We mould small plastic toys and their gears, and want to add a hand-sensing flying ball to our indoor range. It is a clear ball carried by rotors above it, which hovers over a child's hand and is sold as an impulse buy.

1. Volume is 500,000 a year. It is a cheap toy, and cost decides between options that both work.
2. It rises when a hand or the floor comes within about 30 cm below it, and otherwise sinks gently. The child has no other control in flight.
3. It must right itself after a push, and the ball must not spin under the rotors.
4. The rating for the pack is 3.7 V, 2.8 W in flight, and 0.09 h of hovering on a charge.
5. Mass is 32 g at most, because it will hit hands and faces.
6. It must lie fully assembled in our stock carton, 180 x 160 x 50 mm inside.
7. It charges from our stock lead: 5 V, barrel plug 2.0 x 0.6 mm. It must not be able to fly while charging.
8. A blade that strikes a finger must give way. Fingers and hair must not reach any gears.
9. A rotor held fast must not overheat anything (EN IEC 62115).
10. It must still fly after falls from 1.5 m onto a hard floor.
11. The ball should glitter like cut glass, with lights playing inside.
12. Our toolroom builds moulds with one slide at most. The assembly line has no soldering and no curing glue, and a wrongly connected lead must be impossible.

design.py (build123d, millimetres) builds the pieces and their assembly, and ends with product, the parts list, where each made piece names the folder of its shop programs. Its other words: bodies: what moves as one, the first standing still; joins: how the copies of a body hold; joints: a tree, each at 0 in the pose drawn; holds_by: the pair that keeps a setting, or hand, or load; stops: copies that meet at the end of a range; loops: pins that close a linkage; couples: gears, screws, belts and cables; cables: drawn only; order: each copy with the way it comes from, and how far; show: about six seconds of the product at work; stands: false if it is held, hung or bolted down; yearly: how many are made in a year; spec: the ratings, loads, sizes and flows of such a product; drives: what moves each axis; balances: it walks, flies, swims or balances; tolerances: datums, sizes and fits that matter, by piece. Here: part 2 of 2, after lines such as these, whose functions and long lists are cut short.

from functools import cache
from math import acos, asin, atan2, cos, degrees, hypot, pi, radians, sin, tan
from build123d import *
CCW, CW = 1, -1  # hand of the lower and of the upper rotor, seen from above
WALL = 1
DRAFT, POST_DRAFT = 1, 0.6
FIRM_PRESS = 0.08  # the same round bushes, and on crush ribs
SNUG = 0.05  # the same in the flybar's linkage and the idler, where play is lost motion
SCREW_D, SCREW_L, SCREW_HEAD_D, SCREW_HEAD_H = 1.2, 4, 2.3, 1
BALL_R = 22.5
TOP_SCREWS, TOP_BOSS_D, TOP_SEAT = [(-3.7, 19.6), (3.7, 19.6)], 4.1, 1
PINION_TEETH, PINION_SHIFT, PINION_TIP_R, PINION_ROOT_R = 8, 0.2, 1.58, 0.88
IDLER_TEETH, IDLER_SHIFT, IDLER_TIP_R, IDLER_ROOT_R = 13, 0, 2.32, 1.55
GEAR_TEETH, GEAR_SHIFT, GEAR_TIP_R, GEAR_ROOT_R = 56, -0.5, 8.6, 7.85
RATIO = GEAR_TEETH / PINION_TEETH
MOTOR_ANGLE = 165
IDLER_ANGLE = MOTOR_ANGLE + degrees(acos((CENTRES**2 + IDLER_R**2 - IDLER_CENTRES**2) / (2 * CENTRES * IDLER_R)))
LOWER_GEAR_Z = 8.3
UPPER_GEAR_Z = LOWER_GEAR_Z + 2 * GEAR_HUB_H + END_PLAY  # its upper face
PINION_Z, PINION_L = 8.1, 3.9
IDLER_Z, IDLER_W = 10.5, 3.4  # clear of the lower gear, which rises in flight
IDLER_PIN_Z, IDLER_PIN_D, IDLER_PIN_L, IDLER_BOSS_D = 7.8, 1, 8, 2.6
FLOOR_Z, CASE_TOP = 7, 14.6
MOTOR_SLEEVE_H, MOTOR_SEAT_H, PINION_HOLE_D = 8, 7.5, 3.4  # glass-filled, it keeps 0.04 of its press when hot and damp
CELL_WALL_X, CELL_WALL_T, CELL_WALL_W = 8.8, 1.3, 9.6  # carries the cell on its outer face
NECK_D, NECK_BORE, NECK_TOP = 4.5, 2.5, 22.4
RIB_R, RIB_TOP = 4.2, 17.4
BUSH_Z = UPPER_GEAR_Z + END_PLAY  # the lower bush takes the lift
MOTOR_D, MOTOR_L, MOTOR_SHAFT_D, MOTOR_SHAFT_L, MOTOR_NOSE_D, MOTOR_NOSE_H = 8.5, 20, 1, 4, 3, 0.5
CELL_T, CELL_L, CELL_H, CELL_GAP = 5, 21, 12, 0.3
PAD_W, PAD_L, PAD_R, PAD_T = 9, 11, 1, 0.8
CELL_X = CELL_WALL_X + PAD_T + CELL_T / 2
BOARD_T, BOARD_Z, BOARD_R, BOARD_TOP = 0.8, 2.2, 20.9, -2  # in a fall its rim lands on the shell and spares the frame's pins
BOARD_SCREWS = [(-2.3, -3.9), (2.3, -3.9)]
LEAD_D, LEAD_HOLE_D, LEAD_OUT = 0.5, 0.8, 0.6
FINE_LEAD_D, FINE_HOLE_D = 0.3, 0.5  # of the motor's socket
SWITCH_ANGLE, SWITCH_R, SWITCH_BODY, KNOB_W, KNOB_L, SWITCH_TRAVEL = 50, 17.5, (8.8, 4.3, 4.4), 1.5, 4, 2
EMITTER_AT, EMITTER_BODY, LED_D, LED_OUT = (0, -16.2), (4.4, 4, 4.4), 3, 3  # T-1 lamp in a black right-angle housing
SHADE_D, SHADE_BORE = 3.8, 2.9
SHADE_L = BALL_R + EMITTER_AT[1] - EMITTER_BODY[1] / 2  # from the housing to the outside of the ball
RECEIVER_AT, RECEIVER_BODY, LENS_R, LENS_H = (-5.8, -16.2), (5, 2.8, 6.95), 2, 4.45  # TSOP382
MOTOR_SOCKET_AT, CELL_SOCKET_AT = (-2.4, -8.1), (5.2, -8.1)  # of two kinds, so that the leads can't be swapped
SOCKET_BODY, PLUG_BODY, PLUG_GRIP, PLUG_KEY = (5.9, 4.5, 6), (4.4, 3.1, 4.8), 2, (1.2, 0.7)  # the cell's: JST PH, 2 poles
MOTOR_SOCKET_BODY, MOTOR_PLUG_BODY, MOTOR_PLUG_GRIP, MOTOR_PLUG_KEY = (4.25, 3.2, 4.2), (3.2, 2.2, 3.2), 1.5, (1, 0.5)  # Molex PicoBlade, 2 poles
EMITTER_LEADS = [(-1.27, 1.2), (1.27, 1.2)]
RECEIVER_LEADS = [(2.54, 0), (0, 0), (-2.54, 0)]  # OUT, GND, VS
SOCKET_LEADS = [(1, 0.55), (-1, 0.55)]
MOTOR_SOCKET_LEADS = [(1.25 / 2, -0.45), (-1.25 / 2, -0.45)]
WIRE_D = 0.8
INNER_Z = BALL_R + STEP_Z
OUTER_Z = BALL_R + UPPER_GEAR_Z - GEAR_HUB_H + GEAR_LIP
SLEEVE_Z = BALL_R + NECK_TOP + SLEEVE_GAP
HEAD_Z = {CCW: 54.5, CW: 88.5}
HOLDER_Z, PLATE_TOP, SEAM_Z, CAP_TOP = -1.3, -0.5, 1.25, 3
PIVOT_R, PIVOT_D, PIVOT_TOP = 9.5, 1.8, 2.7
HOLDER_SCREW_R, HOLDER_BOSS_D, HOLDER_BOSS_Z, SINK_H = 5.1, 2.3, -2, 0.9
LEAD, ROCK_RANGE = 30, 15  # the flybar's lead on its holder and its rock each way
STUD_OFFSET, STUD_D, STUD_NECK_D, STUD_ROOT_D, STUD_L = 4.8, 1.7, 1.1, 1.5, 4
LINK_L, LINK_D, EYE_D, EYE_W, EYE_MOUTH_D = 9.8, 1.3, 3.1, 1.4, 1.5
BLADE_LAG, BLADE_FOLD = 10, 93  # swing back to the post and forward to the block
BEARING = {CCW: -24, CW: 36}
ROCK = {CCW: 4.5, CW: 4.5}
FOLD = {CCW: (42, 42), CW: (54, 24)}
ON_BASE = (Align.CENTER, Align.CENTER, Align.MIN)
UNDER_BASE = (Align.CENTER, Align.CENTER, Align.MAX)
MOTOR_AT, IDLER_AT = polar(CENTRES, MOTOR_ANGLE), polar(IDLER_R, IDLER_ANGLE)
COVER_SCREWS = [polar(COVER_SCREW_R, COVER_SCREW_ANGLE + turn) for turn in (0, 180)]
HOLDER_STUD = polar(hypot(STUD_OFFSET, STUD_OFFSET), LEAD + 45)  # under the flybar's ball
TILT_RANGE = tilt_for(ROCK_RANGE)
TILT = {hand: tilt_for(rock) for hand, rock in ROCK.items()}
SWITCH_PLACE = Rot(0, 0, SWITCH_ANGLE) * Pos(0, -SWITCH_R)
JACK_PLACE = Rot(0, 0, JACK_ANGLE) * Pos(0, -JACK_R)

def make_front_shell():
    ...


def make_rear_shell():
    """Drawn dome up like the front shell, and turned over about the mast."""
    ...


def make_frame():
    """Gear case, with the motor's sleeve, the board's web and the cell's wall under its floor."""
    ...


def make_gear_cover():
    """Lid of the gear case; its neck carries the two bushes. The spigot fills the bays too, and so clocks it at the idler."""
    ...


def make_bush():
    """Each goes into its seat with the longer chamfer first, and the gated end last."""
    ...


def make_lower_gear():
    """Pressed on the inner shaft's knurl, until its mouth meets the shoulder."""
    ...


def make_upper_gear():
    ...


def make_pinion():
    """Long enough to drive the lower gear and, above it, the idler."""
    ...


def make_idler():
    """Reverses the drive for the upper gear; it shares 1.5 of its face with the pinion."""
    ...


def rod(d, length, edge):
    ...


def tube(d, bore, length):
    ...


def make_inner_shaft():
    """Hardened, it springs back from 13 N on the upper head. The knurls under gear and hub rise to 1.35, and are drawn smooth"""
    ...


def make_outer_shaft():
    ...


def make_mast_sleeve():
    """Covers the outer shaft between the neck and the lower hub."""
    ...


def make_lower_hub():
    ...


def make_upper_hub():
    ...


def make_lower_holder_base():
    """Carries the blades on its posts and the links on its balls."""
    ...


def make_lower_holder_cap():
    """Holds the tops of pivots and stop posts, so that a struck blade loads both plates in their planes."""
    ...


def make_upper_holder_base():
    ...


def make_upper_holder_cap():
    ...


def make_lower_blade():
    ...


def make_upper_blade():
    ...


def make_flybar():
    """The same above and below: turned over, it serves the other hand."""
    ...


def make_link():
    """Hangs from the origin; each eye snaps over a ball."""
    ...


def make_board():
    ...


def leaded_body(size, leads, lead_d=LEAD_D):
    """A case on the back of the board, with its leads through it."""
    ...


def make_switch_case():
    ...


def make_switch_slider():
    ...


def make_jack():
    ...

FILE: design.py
def make_emitter():
    """Looks straight down. The housing shuts in the lamp's flange and back, and the shade its lens, so the receiver sees only echoes."""
    with BuildPart() as lamp:
        add(leaded_body(EMITTER_BODY, EMITTER_LEADS))
        with Locations(Pos(0, -EMITTER_BODY[1] / 2, -BOARD_Z) * Rot(90, 0, 0)):
            Cylinder(LED_D / 2, LED_OUT, align=ON_BASE)
        fillet(lamp.edges().sort_by(Axis.Y)[0], LED_D / 2 - 0.1)
    return lamp.part


def make_emitter_shade():
    return tube(SHADE_D, SHADE_BORE, SHADE_L)


def make_receiver():
    with BuildPart() as receiver:
        add(leaded_body(RECEIVER_BODY, RECEIVER_LEADS))
        with Locations(Pos(0, -RECEIVER_BODY[1] / 2, -LENS_H) * Rot(90, 0, 0)):
            Sphere(LENS_R)
    return receiver.part


def plug_outline(body, key, less):
    with BuildSketch() as outline:
        Rectangle(body[0] - less, body[1] - less)
        with Locations((0, body[1] / 2)):
            Rectangle(key[0], 2 * key[1])
    return outline.sketch


def keyed_socket(size, leads, lead_d, plug_body, key):
    with BuildPart() as socket:
        add(leaded_body(size, leads, lead_d))
        with BuildSketch(Plane.XY.offset(-size[2])):
            add(plug_outline(plug_body, key, 0.02))
        extrude(amount=plug_body[2], mode=Mode.SUBTRACT)
    return socket.part


def keyed_plug(body, key, socket_size, grip):
    with BuildPart() as plug:
        extrude(plug_outline(body, key, 0), amount=body[2])
        Box(*socket_size[:2], grip, align=UNDER_BASE)
    return plug.part


def make_socket():
    return keyed_socket(SOCKET_BODY, SOCKET_LEADS, LEAD_D, PLUG_BODY, PLUG_KEY)


def make_plug():
    return keyed_plug(PLUG_BODY, PLUG_KEY, SOCKET_BODY, PLUG_GRIP)


def make_motor_socket():
    return keyed_socket(MOTOR_SOCKET_BODY, MOTOR_SOCKET_LEADS, FINE_LEAD_D, MOTOR_PLUG_BODY, MOTOR_PLUG_KEY)


def make_motor_plug():
    return keyed_plug(MOTOR_PLUG_BODY, MOTOR_PLUG_KEY, MOTOR_SOCKET_BODY, MOTOR_PLUG_GRIP)


def make_motor_case():
    with BuildPart() as case:
        Cylinder(MOTOR_D / 2, MOTOR_L, align=UNDER_BASE)
        chamfer(case.edges().filter_by(GeomType.CIRCLE), 0.3)
        Cylinder(MOTOR_NOSE_D / 2, MOTOR_NOSE_H, align=ON_BASE)
        with Locations((0, 0, MOTOR_NOSE_H)):
            Hole(MOTOR_SHAFT_D / 2 + 0.02, MOTOR_L - 2)
    return case.part


def make_motor_rotor():
    with BuildPart() as rotor:
        with Locations((0, 0, MOTOR_SHAFT_L)):
            Cylinder(MOTOR_SHAFT_D / 2, MOTOR_SHAFT_L + MOTOR_L - 2.55, align=UNDER_BASE)
    return rotor.part


def make_cell():
    with BuildPart() as cell:
        Box(CELL_T, CELL_L, CELL_H, align=UNDER_BASE)
        fillet(cell.edges(), 0.6)
    return cell.part


def make_cell_pad():
    with BuildPart() as pad:
        with BuildSketch():
            RectangleRounded(PAD_W, PAD_L, PAD_R)
        extrude(amount=PAD_T)
    return pad.part


def make_screw():
    with BuildPart() as screw:
        with BuildSketch(Plane.XZ) as section:
            Polygon((0, -SCREW_L), (0.12, -SCREW_L), (SCREW_D / 2, 1 - SCREW_L), (SCREW_D / 2, 0), (SCREW_HEAD_D / 2, 0), (SCREW_HEAD_D / 2, SCREW_HEAD_H), (0, SCREW_HEAD_H), align=None)
            fillet(section.vertices().group_by(Axis.Y)[-1].sort_by(Axis.X)[-1], 0.45)
        revolve(axis=Axis.Z)
        with BuildSketch(Plane.XY.offset(SCREW_HEAD_H)):  # cross recess
            Rectangle(1.3, 0.3)
            Rectangle(0.3, 1.3)
        extrude(amount=-0.6, mode=Mode.SUBTRACT)
    return screw.part


# ---------------------------------------------------------------- places

CENTRE = Pos(0, 0, BALL_R)
SEAM = CENTRE * Rot(90, 0, 0)
BOARD = SEAM * Pos(0, 0, BOARD_Z)
CELL_FACE = CENTRE * Pos(CELL_WALL_X, 0, FLOOR_Z) * Rot(0, DRAFT, 0) * Pos(0, 0, -CELL_GAP)
HANDS = {"lower": CCW, "upper": CW}


def meshed(turn, teeth, way, other_teeth):
    """The turn at which a gear meshes with one of this turn, from which it lies this way."""
    return way + 180 + (180 - (turn - way) * teeth) / other_teeth


IDLER_TURN = meshed(0, GEAR_TEETH, IDLER_ANGLE, IDLER_TEETH)
PINION_TURN = meshed(IDLER_TURN, IDLER_TEETH, degrees(atan2(MOTOR_AT[1] - IDLER_AT[1], MOTOR_AT[0] - IDLER_AT[0])), PINION_TEETH)
LOWER_GEAR_TURN = meshed(PINION_TURN, PINION_TEETH, MOTOR_ANGLE + 180, GEAR_TEETH)


def hub_at(hand):
    return Pos(0, 0, HEAD_Z[hand]) * Rot(0, 0, BEARING[hand] + hand * LEAD)


def holder_at(hand):
    return Pos(0, 0, HEAD_Z[hand]) * Rot(0, 0, BEARING[hand]) * Rot(-hand * TILT[hand], 0, 0)


def flybar_at(hand):
    return hub_at(hand) * Pos(0, 0, LINK_L) * Rot(0, ROCK[hand], 0)


def blade_at(hand, k):
    return holder_at(hand) * Rot(0, 0, 180 * k) * Pos(PIVOT_R, 0, (PLATE_TOP + SEAM_Z) / 2) * Rot(0, 0, hand * FOLD[hand][k])


def point(place, *at):
    return list((place * Pos(*at)).position)


def way(place, *direction):
    return list(Vector(point(place, *direction)) - place.position)


def link_ends(hand, k):
    """The centres of the flybar's and the holder's ball."""
    side = 1 - 2 * k
    return point(flybar_at(hand), side * STUD_OFFSET, side * hand * STUD_OFFSET, 0), point(holder_at(hand), side * HOLDER_STUD[0], side * hand * HOLDER_STUD[1], 0)


def link_at(hand, k):
    """Its Z points away from the balls' stalks on the lower head, and toward them on the upper."""
    top, bottom = map(Vector, link_ends(hand, k))
    up, out = (top - bottom).normalized(), Vector(way(hub_at(hand), 0, 1 - 2 * k, 0))
    across = up.cross(out).normalized()
    return Plane(top, x_dir=across, z_dir=across.cross(up)).location


def head_steps(name, hand, first):
    """A head is built on its holder's base. first: the number of its first screw and link less one."""
    part, normal = name.capitalize(), way(holder_at(hand), 0, 0, 1)
    return {"group": f"{name} head", "steps": [
        {"put": [f"{part} holder base-1"]},
        {"put": [f"{part} hub-1"], "from": normal, "travel": 8},
        {"put": [f"{part} blade-1", f"{part} blade-2"], "from": normal, "travel": 6},
        {"put": [f"{part} holder cap-1"], "path": [[1.6 * v for v in normal], [-3.7 * normal[0], -3.7 * normal[1], 1], [0, 0, 18]]},
        {"put": [f"Holder screw-{first + k}" for k in (1, 2)], "from": normal, "travel": 8},
        {"put": [f"Flybar-{first // 2 + 1}"], "from": [0, 0, 1], "travel": 12},
        *[{"put": [f"Link-{first + k + 1}"], "from": way(link_at(hand, k), 0, 0, hand), "travel": 4} for k in (0, 1)],
    ]}


def blades_out(name):
    """Where a rotor's blades stand once it spins."""
    return {f"{name} blade {k + 1}": -fold for k, fold in enumerate(FOLD[HANDS[name]])}


def rotors_tilted(angle):
    """Both holders at this angle from level; the links carry the flybars along."""
    return {f"{name} holder tilt": angle - TILT[hand] for name, hand in HANDS.items()}


def head_loops(name, hand):
    """Each link's lower eye on its ball of the holder."""
    return [{"between": [f"{name} link {k + 1}", f"{name} holder"], "type": "ball", "at": link_ends(hand, k)[1], "axis": way(link_at(hand, k), 0, 0, 1)} for k in (0, 1)]


def head_joints(name, hand):
    """Holder, flybar and blades swing freely, and spin and air set them. Holder and flybar each stop on the hub.

    At rest a lowered weight can lie against a folded blade; spin levels the bar with four times the blade's friction.
    """
    return [
        {"name": f"{name} holder tilt", "type": "hinge", "on": f"{name} mast", "moves": f"{name} holder", "at": point(holder_at(hand), 0, 0, 0), "axis": way(holder_at(hand), -hand, 0, 0), "range": [end - TILT[hand] for end in (-TILT_RANGE, TILT_RANGE)], "after": blades_out(name), "holds_by": "load"},
        {"name": f"{name} flybar", "type": "turn-slide", "on": f"{name} mast", "moves": f"{name} flybar", "at": point(flybar_at(hand), 0, 0, 0), "about": way(flybar_at(hand), 0, 1, 0), "axis": [0, 0, 1], "range": {"turn": [end - ROCK[hand] for end in (-ROCK_RANGE, ROCK_RANGE)], "slide": [-SNUG / 2, SNUG / 2]}, "holds_by": "load"},
        *[{"name": f"{name} link {k + 1}", "type": "ball", "on": f"{name} flybar", "moves": f"{name} link {k + 1}", "at": link_ends(hand, k)[0], "axis": way(link_at(hand, k), 0, 0, 1)} for k in (0, 1)],
        *[{"name": f"{name} blade {k + 1}", "type": "hinge", "on": f"{name} holder", "moves": f"{name} blade {k + 1}", "at": point(blade_at(hand, k), 0, 0, 0), "axis": way(holder_at(hand), 0, 0, hand), "range": [end - FOLD[hand][k] for end in (-BLADE_LAG, BLADE_FOLD)], "holds_by": "load"} for k in (0, 1)],
    ]


def lead_wire(colour, *stations):
    """Stations are (place, direction), from the ball's centre."""
    return {"d": WIRE_D, "finish": f"{colour} plastic", "through": [["ball", point(CENTRE, *at), list(direction)] for at, direction in stations]}


PLUG_Y, MOTOR_PLUG_Y = SOCKET_BODY[2] + PLUG_GRIP - BOARD_Z, MOTOR_SOCKET_BODY[2] + MOTOR_PLUG_GRIP - BOARD_Z

if __name__ == "__main__":
    screw, bush, flybar, link = make_screw(), make_bush(), make_flybar(), make_link()
    lower_blade, upper_blade = make_lower_blade(), make_upper_blade()
    assembly = Compound(children=[
        CENTRE * make_frame(),  # Frame-1
        CENTRE * make_gear_cover(),  # Gear cover-1
        SEAM * make_front_shell(),  # Front shell-1
        SEAM * Rot(0, 180, 0) * make_rear_shell(),  # Rear shell-1
        *[SEAM * Pos(*at, TOP_SEAT) * screw for at in TOP_SCREWS],  # Shell screw
        *[CENTRE * Pos(*at, CASE_TOP + WALL) * screw for at in COVER_SCREWS],  # Cover screw
        *[BOARD * Pos(*at, BOARD_T) * screw for at in BOARD_SCREWS],  # Board screw
        *[CENTRE * Pos(0, 0, z) * Rot(turn, 0, 0) * bush for z, turn in ((BUSH_Z, 0), (NECK_TOP, 180))],  # Bush
        CENTRE * Pos(*MOTOR_AT, FLOOR_Z) * make_motor_case(),  # Motor case-1
        CENTRE * Pos(*MOTOR_AT, FLOOR_Z) * make_motor_rotor(),  # Motor rotor-1
        CENTRE * Pos(*MOTOR_AT, PINION_Z) * Rot(0, 0, PINION_TURN) * make_pinion(),  # Pinion-1
        CENTRE * Pos(*IDLER_AT, IDLER_PIN_Z) * rod(IDLER_PIN_D, IDLER_PIN_L, IDLER_PIN_D / 10),  # Idler pin-1
        CENTRE * Pos(*IDLER_AT, IDLER_Z) * Rot(0, 0, IDLER_TURN) * make_idler(),  # Idler-1
        CENTRE * Pos(0, 0, LOWER_GEAR_Z) * Rot(0, 0, LOWER_GEAR_TURN) * make_lower_gear(),  # Lower gear-1
        CENTRE * Pos(0, 0, UPPER_GEAR_Z) * Rot(180, 0, 0) * make_upper_gear(),  # Upper gear-1
        Pos(0, 0, INNER_Z) * make_inner_shaft(),  # Inner shaft-1
        Pos(0, 0, OUTER_Z) * make_outer_shaft(),  # Outer shaft-1
        Pos(0, 0, SLEEVE_Z) * make_mast_sleeve(),  # Mast sleeve-1
        hub_at(CCW) * make_lower_hub(),  # Lower hub-1
        hub_at(CW) * make_upper_hub(),  # Upper hub-1
        holder_at(CCW) * make_lower_holder_base(),  # Lower holder base-1
        holder_at(CCW) * make_lower_holder_cap(),  # Lower holder cap-1
        holder_at(CW) * make_upper_holder_base(),  # Upper holder base-1
        holder_at(CW) * make_upper_holder_cap(),  # Upper holder cap-1
        *[holder_at(hand) * Pos(side * HOLDER_SCREW_R, 0, CAP_TOP - SINK_H) * screw for hand in (CCW, CW) for side in (1, -1)],  # Holder screw
        *[blade_at(CCW, k) * lower_blade for k in (0, 1)],  # Lower blade
        *[blade_at(CW, k) * upper_blade for k in (0, 1)],  # Upper blade
        flybar_at(CCW) * flybar,  # Flybar-1
        flybar_at(CW) * Rot(180, 0, 0) * flybar,  # Flybar-2
        *[link_at(hand, k) * link for hand in (CCW, CW) for k in (0, 1)],  # Link
        CELL_FACE * Pos(0, 0, -CELL_H / 2) * Rot(0, 90, 90) * make_cell_pad(),  # Cell pad-1
        CELL_FACE * Pos(PAD_T + CELL_T / 2, 0) * make_cell(),  # Cell-1
        BOARD * make_board(),  # Board-1
        BOARD * SWITCH_PLACE * make_switch_case(),  # Switch case-1
        BOARD * SWITCH_PLACE * Pos(-SWITCH_TRAVEL / 2, 0) * make_switch_slider(),  # Switch slider-1
        BOARD * JACK_PLACE * make_jack(),  # Charging jack-1
        BOARD * Pos(EMITTER_AT) * make_emitter(),  # Infrared emitter-1
        SEAM * Pos(EMITTER_AT) * Pos(0, -EMITTER_BODY[1] / 2) * Rot(90, 0, 0) * make_emitter_shade(),  # Emitter shade-1
        BOARD * Pos(RECEIVER_AT) * make_receiver(),  # Infrared receiver-1
        BOARD * Pos(CELL_SOCKET_AT) * make_socket(),  # Socket-1
        BOARD * Pos(*CELL_SOCKET_AT, -SOCKET_BODY[2]) * make_plug(),  # Plug-1
        BOARD * Pos(MOTOR_SOCKET_AT) * make_motor_socket(),  # Motor socket-1
        BOARD * Pos(*MOTOR_SOCKET_AT, -MOTOR_SOCKET_BODY[2]) * make_motor_plug(),  # Motor plug-1
    ])

MOTOR = "coreless motor 8520, 3.7 V 3 W, 35000 rpm, 0.7 ohm, 1 mm shaft, CCW type with white and black leads"
SWITCH = "slide switch SPDT with detent, right-angle, 6 V 2 A"
SCREW = {"bought": f"TAPPING {SCREW_D}x{SCREW_L}"}
UP, DOWN, FRONT, BACK, RIGHT = [0, 0, 1], [0, 0, -1], [0, -1, 0], [0, 1, 0], [1, 0, 0]

product = {
    "name": "Infrared induction flying ball",
    "yearly": 500000,
    "pieces": {
        "Front shell": {"folder": "front_shell", "material": "ABS", "finish": "clear"},
        "Rear shell": {"folder": "rear_shell", "material": "ABS", "finish": "clear"},
        "Frame": {"folder": "frame", "material": "PA6-GF30", "finish": "black plastic"},
        "Gear cover": {"folder": "gear_cover", "material": "PA6", "finish": "black plastic"},
        "Bush": {"folder": "bush", "material": "acetal (POM)", "finish": "black plastic"},
        "Pinion": {"folder": "pinion", "material": "PA6", "finish": "white plastic"},
        "Idler": {"folder": "idler", "material": "acetal (POM)", "finish": "white plastic"},
        "Lower gear": {"folder": "lower_gear", "material": "acetal (POM)", "finish": "white plastic"},
        "Upper gear": {"folder": "upper_gear", "material": "PA6", "finish": "white plastic"},
        "Inner shaft": {"folder": "inner_shaft", "material": "stainless steel 420", "finish": "stainless steel"},
        "Outer shaft": {"folder": "outer_shaft", "material": "stainless spring steel 301", "finish": "stainless steel"},
        "Mast sleeve": {"folder": "mast_sleeve", "material": "PA6", "finish": "black plastic"},
        "Lower hub": {"folder": "lower_hub", "material": "PA6", "finish": "black plastic"},
        "Upper hub": {"folder": "upper_hub", "material": "PA6", "finish": "black plastic"},
        "Lower holder base": {"folder": "lower_holder_base", "material": "acetal (POM)", "finish": "black plastic"},
        "Lower holder cap": {"folder": "lower_holder_cap", "material": "acetal (POM)", "finish": "black plastic"},
        "Upper holder base": {"folder": "upper_holder_base", "material": "acetal (POM)", "finish": "black plastic"},
        "Upper holder cap": {"folder": "upper_holder_cap", "material": "acetal (POM)", "finish": "black plastic"},
        "Lower blade": {"folder": "lower_blade", "material": "PP", "finish": "white plastic"},
        "Upper blade": {"folder": "upper_blade", "material": "PP", "finish": "white plastic"},
        "Flybar": {"folder": "flybar", "material": "PA6", "finish": "black plastic"},
        "Link": {"folder": "link", "material": "PA6", "finish": "black plastic"},
        "Board": {"folder": "board", "material": "FR4", "finish": "green"},
        "Emitter shade": {"folder": "emitter_shade", "material": "silicone", "finish": "black rubber"},
        "Cell pad": {"folder": "cell_pad", "material": "foam", "finish": "black foam"},
        "Motor case": {"bought": MOTOR, "material": "steel", "finish": "nickel", "grams": 4.85},
        "Motor rotor": {"bought": MOTOR, "material": "steel", "finish": "steel", "grams": 0.15},
        "Cell": {"bought": "lithium polymer cell 501220, 3.7 V 75 mAh 25C, with protection circuit and PTC thermistor in its lead", "material": "aluminium", "finish": "aluminium", "grams": 2.4},
        "Switch case": {"bought": SWITCH, "material": "steel", "finish": "nickel", "grams": 0.3},
        "Switch slider": {"bought": SWITCH, "material": "acetal (POM)", "finish": "black plastic", "grams": 0.03},
        "Charging jack": {"bought": "DC jack 2.0 x 0.6, right-angle, 5 V 0.5 A", "material": "PBT", "finish": "black plastic", "grams": 0.25},
        "Infrared emitter": {"bought": "infrared LED 3 mm 940 nm 20 mA 0.03 W, in a closed black right-angle housing", "material": "PA6", "finish": "black plastic", "grams": 0.15},
        "Infrared receiver": {"bought": "infrared receiver module TSOP38238, 38 kHz, 2.5 to 5.5 V", "material": "epoxy", "finish": "black plastic", "grams": 0.2},
        "Socket": {"bought": "JST B2B-PH-K socket, 2 poles, 2 A", "material": "PA6", "finish": "white plastic", "grams": 0.13},
        "Plug": {"bought": "JST PHR-2 plug, 2 poles, 2 A", "material": "PA6", "finish": "white plastic", "grams": 0.1},
        "Motor socket": {"bought": "Molex PicoBlade 53047-0210 socket, 2 poles, 2 A", "material": "PA6", "finish": "white plastic", "grams": 0.06},
        "Motor plug": {"bought": "Molex PicoBlade 51021-0200 plug, 2 poles, 2 A on AWG 28", "material": "PBT", "finish": "white plastic", "grams": 0.04},
        "Idler pin": {"bought": f"ISO2338 {IDLER_PIN_D}x{IDLER_PIN_L}"},
        "Shell screw": SCREW, "Cover screw": SCREW, "Board screw": SCREW, "Holder screw": SCREW,
    },
    "bodies": {
        "ball": ["Frame-1"],
        "motor rotor": ["Motor rotor-1", "Pinion-1"],
        "idler": ["Idler-1"],
        "lower mast": ["Outer shaft-1", "Upper gear-1", "Mast sleeve-1", "Lower hub-1"],
        "upper mast": ["Inner shaft-1", "Lower gear-1", "Upper hub-1"],
        "lower holder": ["Lower holder base-1", "Lower holder cap-1", "Holder screw-1", "Holder screw-2"],
        "upper holder": ["Upper holder base-1", "Upper holder cap-1", "Holder screw-3", "Holder screw-4"],
        "lower flybar": ["Flybar-1"], "upper flybar": ["Flybar-2"],
        "lower link 1": ["Link-1"], "lower link 2": ["Link-2"], "upper link 1": ["Link-3"], "upper link 2": ["Link-4"],
        **{f"{name} blade {k}": [f"{name.capitalize()} blade-{k}"] for name in HANDS for k in (1, 2)},
        "switch slider": ["Switch slider-1"],
    },
    "joins": [
        ["Motor case-1", "Frame-1", "press"], ["Pinion-1", "Motor rotor-1", "press"], ["Idler pin-1", "Frame-1", "press"],  # the pin also lies between two blind seats
        ["Bush-1", "Gear cover-1", "press"], ["Bush-2", "Gear cover-1", "press"],  # each also lies between its shoulder and the upper gear or the sleeve
        ["Lower gear-1", "Inner shaft-1", "press"], ["Upper hub-1", "Inner shaft-1", "press"],
        ["Upper gear-1", "Outer shaft-1", "press"], ["Mast sleeve-1", "Outer shaft-1", "press"], ["Lower hub-1", "Outer shaft-1", "press"],
        ["Front shell-1", "Rear shell-1", "press"],  # three pegs in crush ribs, besides the two screws
        ["Flybar-1", "Lower hub-1", "snap"], ["Flybar-2", "Upper hub-1", "snap"],
        ["Cell pad-1", "Frame-1", "glue"], ["Cell-1", "Cell pad-1", "glue"],  # the pad is foam tape that sticks on both faces
        *[[part, "Board-1", "solder"] for part in ("Switch case-1", "Charging jack-1", "Infrared emitter-1", "Infrared receiver-1", "Socket-1", "Motor socket-1")],
        ["Emitter shade-1", "Infrared emitter-1", "press"],
        ["Plug-1", "Socket-1", "press"], ["Motor plug-1", "Motor socket-1", "press"],  # held by their contacts and friction lock, and pulled by hand
    ],
    "joints": [
        {"name": "upper rotor", "type": "hinge", "on": "ball", "moves": "upper mast", "at": point(CENTRE, 0, 0, LOWER_GEAR_Z), "axis": DOWN},
        {"name": "lower rotor", "type": "hinge", "on": "ball", "moves": "lower mast", "at": point(CENTRE, 0, 0, RIB_TOP), "axis": UP},
        {"name": "motor", "type": "hinge", "on": "ball", "moves": "motor rotor", "at": point(CENTRE, *MOTOR_AT, FLOOR_Z), "axis": UP},
        {"name": "idler", "type": "hinge", "on": "ball", "moves": "idler", "at": point(CENTRE, *IDLER_AT, PINION_Z + PINION_L), "axis": DOWN},
        *head_joints("lower", CCW), *head_joints("upper", CW),
        {"name": "switch", "type": "slide", "on": "ball", "moves": "switch slider", "at": point(SEAM * SWITCH_PLACE, 0, 0, 0), "axis": way(SEAM * SWITCH_PLACE, 1, 0, 0), "range": [0, SWITCH_TRAVEL], "holds_by": ["Switch case-1", "Switch slider-1"]},
    ],
    "loops": [*head_loops("lower", CCW), *head_loops("upper", CW)],
    "stops": [
        *[{"joint": f"{name} holder tilt", "at": end - TILT[hand], "between": [f"{name.capitalize()} holder cap-1", f"{name.capitalize()} hub-1"]} for name, hand in HANDS.items() for end in (-TILT_RANGE, TILT_RANGE)],
        *[{"joint": f"{name} flybar.turn", "at": end - ROCK[hand], "between": [f"Flybar-{k}", f"{name.capitalize()} hub-1"]} for k, (name, hand) in enumerate(HANDS.items(), 1) for end in (-ROCK_RANGE, ROCK_RANGE)],
        *[{"joint": f"{name} blade {k + 1}", "at": end - FOLD[hand][k], "between": [f"{name.capitalize()} blade-{k + 1}", f"{name.capitalize()} holder base-1"]} for name, hand in HANDS.items() for k in (0, 1) for end in (-BLADE_LAG, BLADE_FOLD)],
        *[{"joint": "switch", "at": end, "between": ["Switch slider-1", "Switch case-1"]} for end in (0, SWITCH_TRAVEL)],
    ],

    "couples": [
        {"follows": "motor", "drive": "upper rotor", "ratio": RATIO, "between": ["Pinion-1", "Lower gear-1"]},
        {"follows": "idler", "drive": "motor", "ratio": PINION_TEETH / IDLER_TEETH, "between": ["Idler-1", "Pinion-1"]},
        {"follows": "lower rotor", "drive": "idler", "ratio": IDLER_TEETH / GEAR_TEETH, "between": ["Upper gear-1", "Idler-1"]},
    ],
    # One motor turns both rotors through 7:1 at 85 %. It hovers at 2,900 rpm on 4.6 mN m, which takes 0.86 A in the winding and 3.2 V of the cell.
    # At full power 3,250 rpm lift 0.34 N on 3.7 V, and 3,400 rpm 0.37 N on a fresh cell. The current limit leaves 9 to 10 mN m at a stall.
    "drives": [{"joint": "upper rotor", "by": ["Motor case-1", "Motor rotor-1"], "rated": 0.0046, "peak": 0.009, "speed": 20400, "brake": False}],
    "balances": True,
    "stands": False,  # it starts from the hand, and lies on its side when it is off
    # Rails: cell 3.7 V, 0.75 A in flight and 1.8 A at most, by plug J2 through switch SW1; 5 V 0.2 A from jack J1 to charger U2.
    # Motor: MOSFET Q1 by plug J3, pulsed by controller U1. Stalled, it would draw 3.3 A (4.2 V on 0.7 ohm, and 0.57 of cell, contacts and board),
    # so U1's comparator ends each pulse when shunt R11 shows 1.8 A, within the cell's 25C and the contacts' 2 A; U1 shuts it off after 0.3 s of that.
    # The motor's white lead is plus, on J3.1: it then turns anticlockwise, seen on its shaft, and both rotors lift.
    # Emitter D5, receiver U3 and the four lamps are soldered to the board and lie on pins of U1.
    # Stop: SW1 takes the cell off the whole toy and lays it on the charger.
    "cables": [
        *[lead_wire(colour, ((MOTOR_AT[0] + 1.2 * side, MOTOR_AT[1] + 2.6, FLOOR_Z - MOTOR_L), DOWN), ((MOTOR_AT[0] + 1.5 + side, 8.2, -16), (0.4, 1, 0)), ((-5 + side, 12.2 - side, -11.5), (0.5, 0, 1)), ((MOTOR_SOCKET_AT[0] + side * MOTOR_SOCKET_LEADS[0][0], MOTOR_PLUG_Y, MOTOR_SOCKET_AT[1]), FRONT)) for colour, side in (("black", -1), ("white", 1))],
        *[lead_wire(colour, ((CELL_X + side, CELL_L / 2, -3), BACK), ((7.8, 13.6 + side, -6), (-1, 0, -0.6)), ((CELL_SOCKET_AT[0] - side, PLUG_Y, CELL_SOCKET_AT[1]), FRONT)) for colour, side in (("black", 1), ("red", -1))],
    ],
    "order": [
        {"put": ["Frame-1"]},
        {"put": ["Idler pin-1"], "from": UP, "travel": 10},
        {"group": "inner mast", "steps": [{"put": ["Inner shaft-1"]}, {"put": ["Lower gear-1"], "from": DOWN, "travel": 8}]},
        {"put": ["@inner mast"], "from": UP, "travel": 12},
        {"group": "motor", "steps": [{"put": ["Motor case-1", "Motor rotor-1"]}, {"put": ["Pinion-1"], "from": UP, "travel": 6}]},
        {"put": ["@motor"], "from": DOWN, "travel": 20},
        {"put": ["Idler-1"], "from": UP, "travel": 10},
        {"group": "outer mast", "steps": [{"put": ["Outer shaft-1"]}, {"put": ["Upper gear-1"], "from": DOWN, "travel": 5}]},
        {"put": ["@outer mast"], "from": UP, "travel": 60},
        {"group": "cover", "steps": [{"put": ["Gear cover-1"]}, {"put": ["Bush-1"], "from": DOWN, "travel": 5}, {"put": ["Bush-2"], "from": UP, "travel": 5}]},
        {"put": ["@cover"], "from": UP, "travel": 60},
        {"put": ["Cover screw-1", "Cover screw-2"], "from": UP, "travel": 8},
        {"put": ["Mast sleeve-1"], "from": UP, "travel": 50},
        head_steps("lower", CCW, 0),
        {"put": ["@lower head"], "from": UP, "travel": 48},
        head_steps("upper", CW, 2),
        {"put": ["@upper head"], "from": UP, "travel": 15},
        {"put": ["Cell pad-1"], "from": RIGHT, "travel": 15},
        {"put": ["Cell-1"], "from": RIGHT, "travel": 15},
        {"group": "board", "steps": [
            {"put": ["Board-1"]},
            {"put": ["Switch case-1", "Switch slider-1"], "from": BACK, "travel": 5},
            {"put": ["Charging jack-1", "Infrared emitter-1", "Infrared receiver-1", "Socket-1", "Motor socket-1"], "from": BACK, "travel": 5},
            {"put": ["Emitter shade-1"], "from": DOWN, "travel": 8},
        ]},
        {"put": ["@board"], "from": FRONT, "travel": 20},
        {"put": ["Board screw-1", "Board screw-2"], "from": FRONT, "travel": 15},
        {"put": ["Plug-1", "Motor plug-1"], "from": BACK, "travel": 15},
        {"put": ["Rear shell-1"], "from": BACK, "travel": 30},
        {"put": ["Front shell-1"], "from": FRONT, "travel": 30},
        {"put": ["Shell screw-1", "Shell screw-2"], "from": FRONT, "travel": 25},
    ],
    "show": [
        {"move": {"switch": SWITCH_TRAVEL}, "light": True, "seconds": 0.5},
        {"move": {"upper rotor": 360, **blades_out("lower"), **blades_out("upper")}, "seconds": 1.5},
        {"move": {"upper rotor": 1080, **rotors_tilted(-8)}, "seconds": 1.4, "steady": True},
        {"move": {"upper rotor": 1800, **rotors_tilted(8)}, "seconds": 1.4, "steady": True},
        {"move": {"upper rotor": 2520, **rotors_tilted(0)}, "seconds": 1.4, "steady": True},
    ],
    "tolerances": {"Frame": {"features": [{"at": [*MOTOR_AT, FLOOR_Z - MOTOR_SEAT_H / 2], "d": MOTOR_D - FIRM_PRESS, "size": [-0.05, 0.05]}]}},  # over the motor's crush ribs
    "spec": {"grams": 28, "volts": 3.7, "watts": 2.8, "run_hours": 0.09},
}
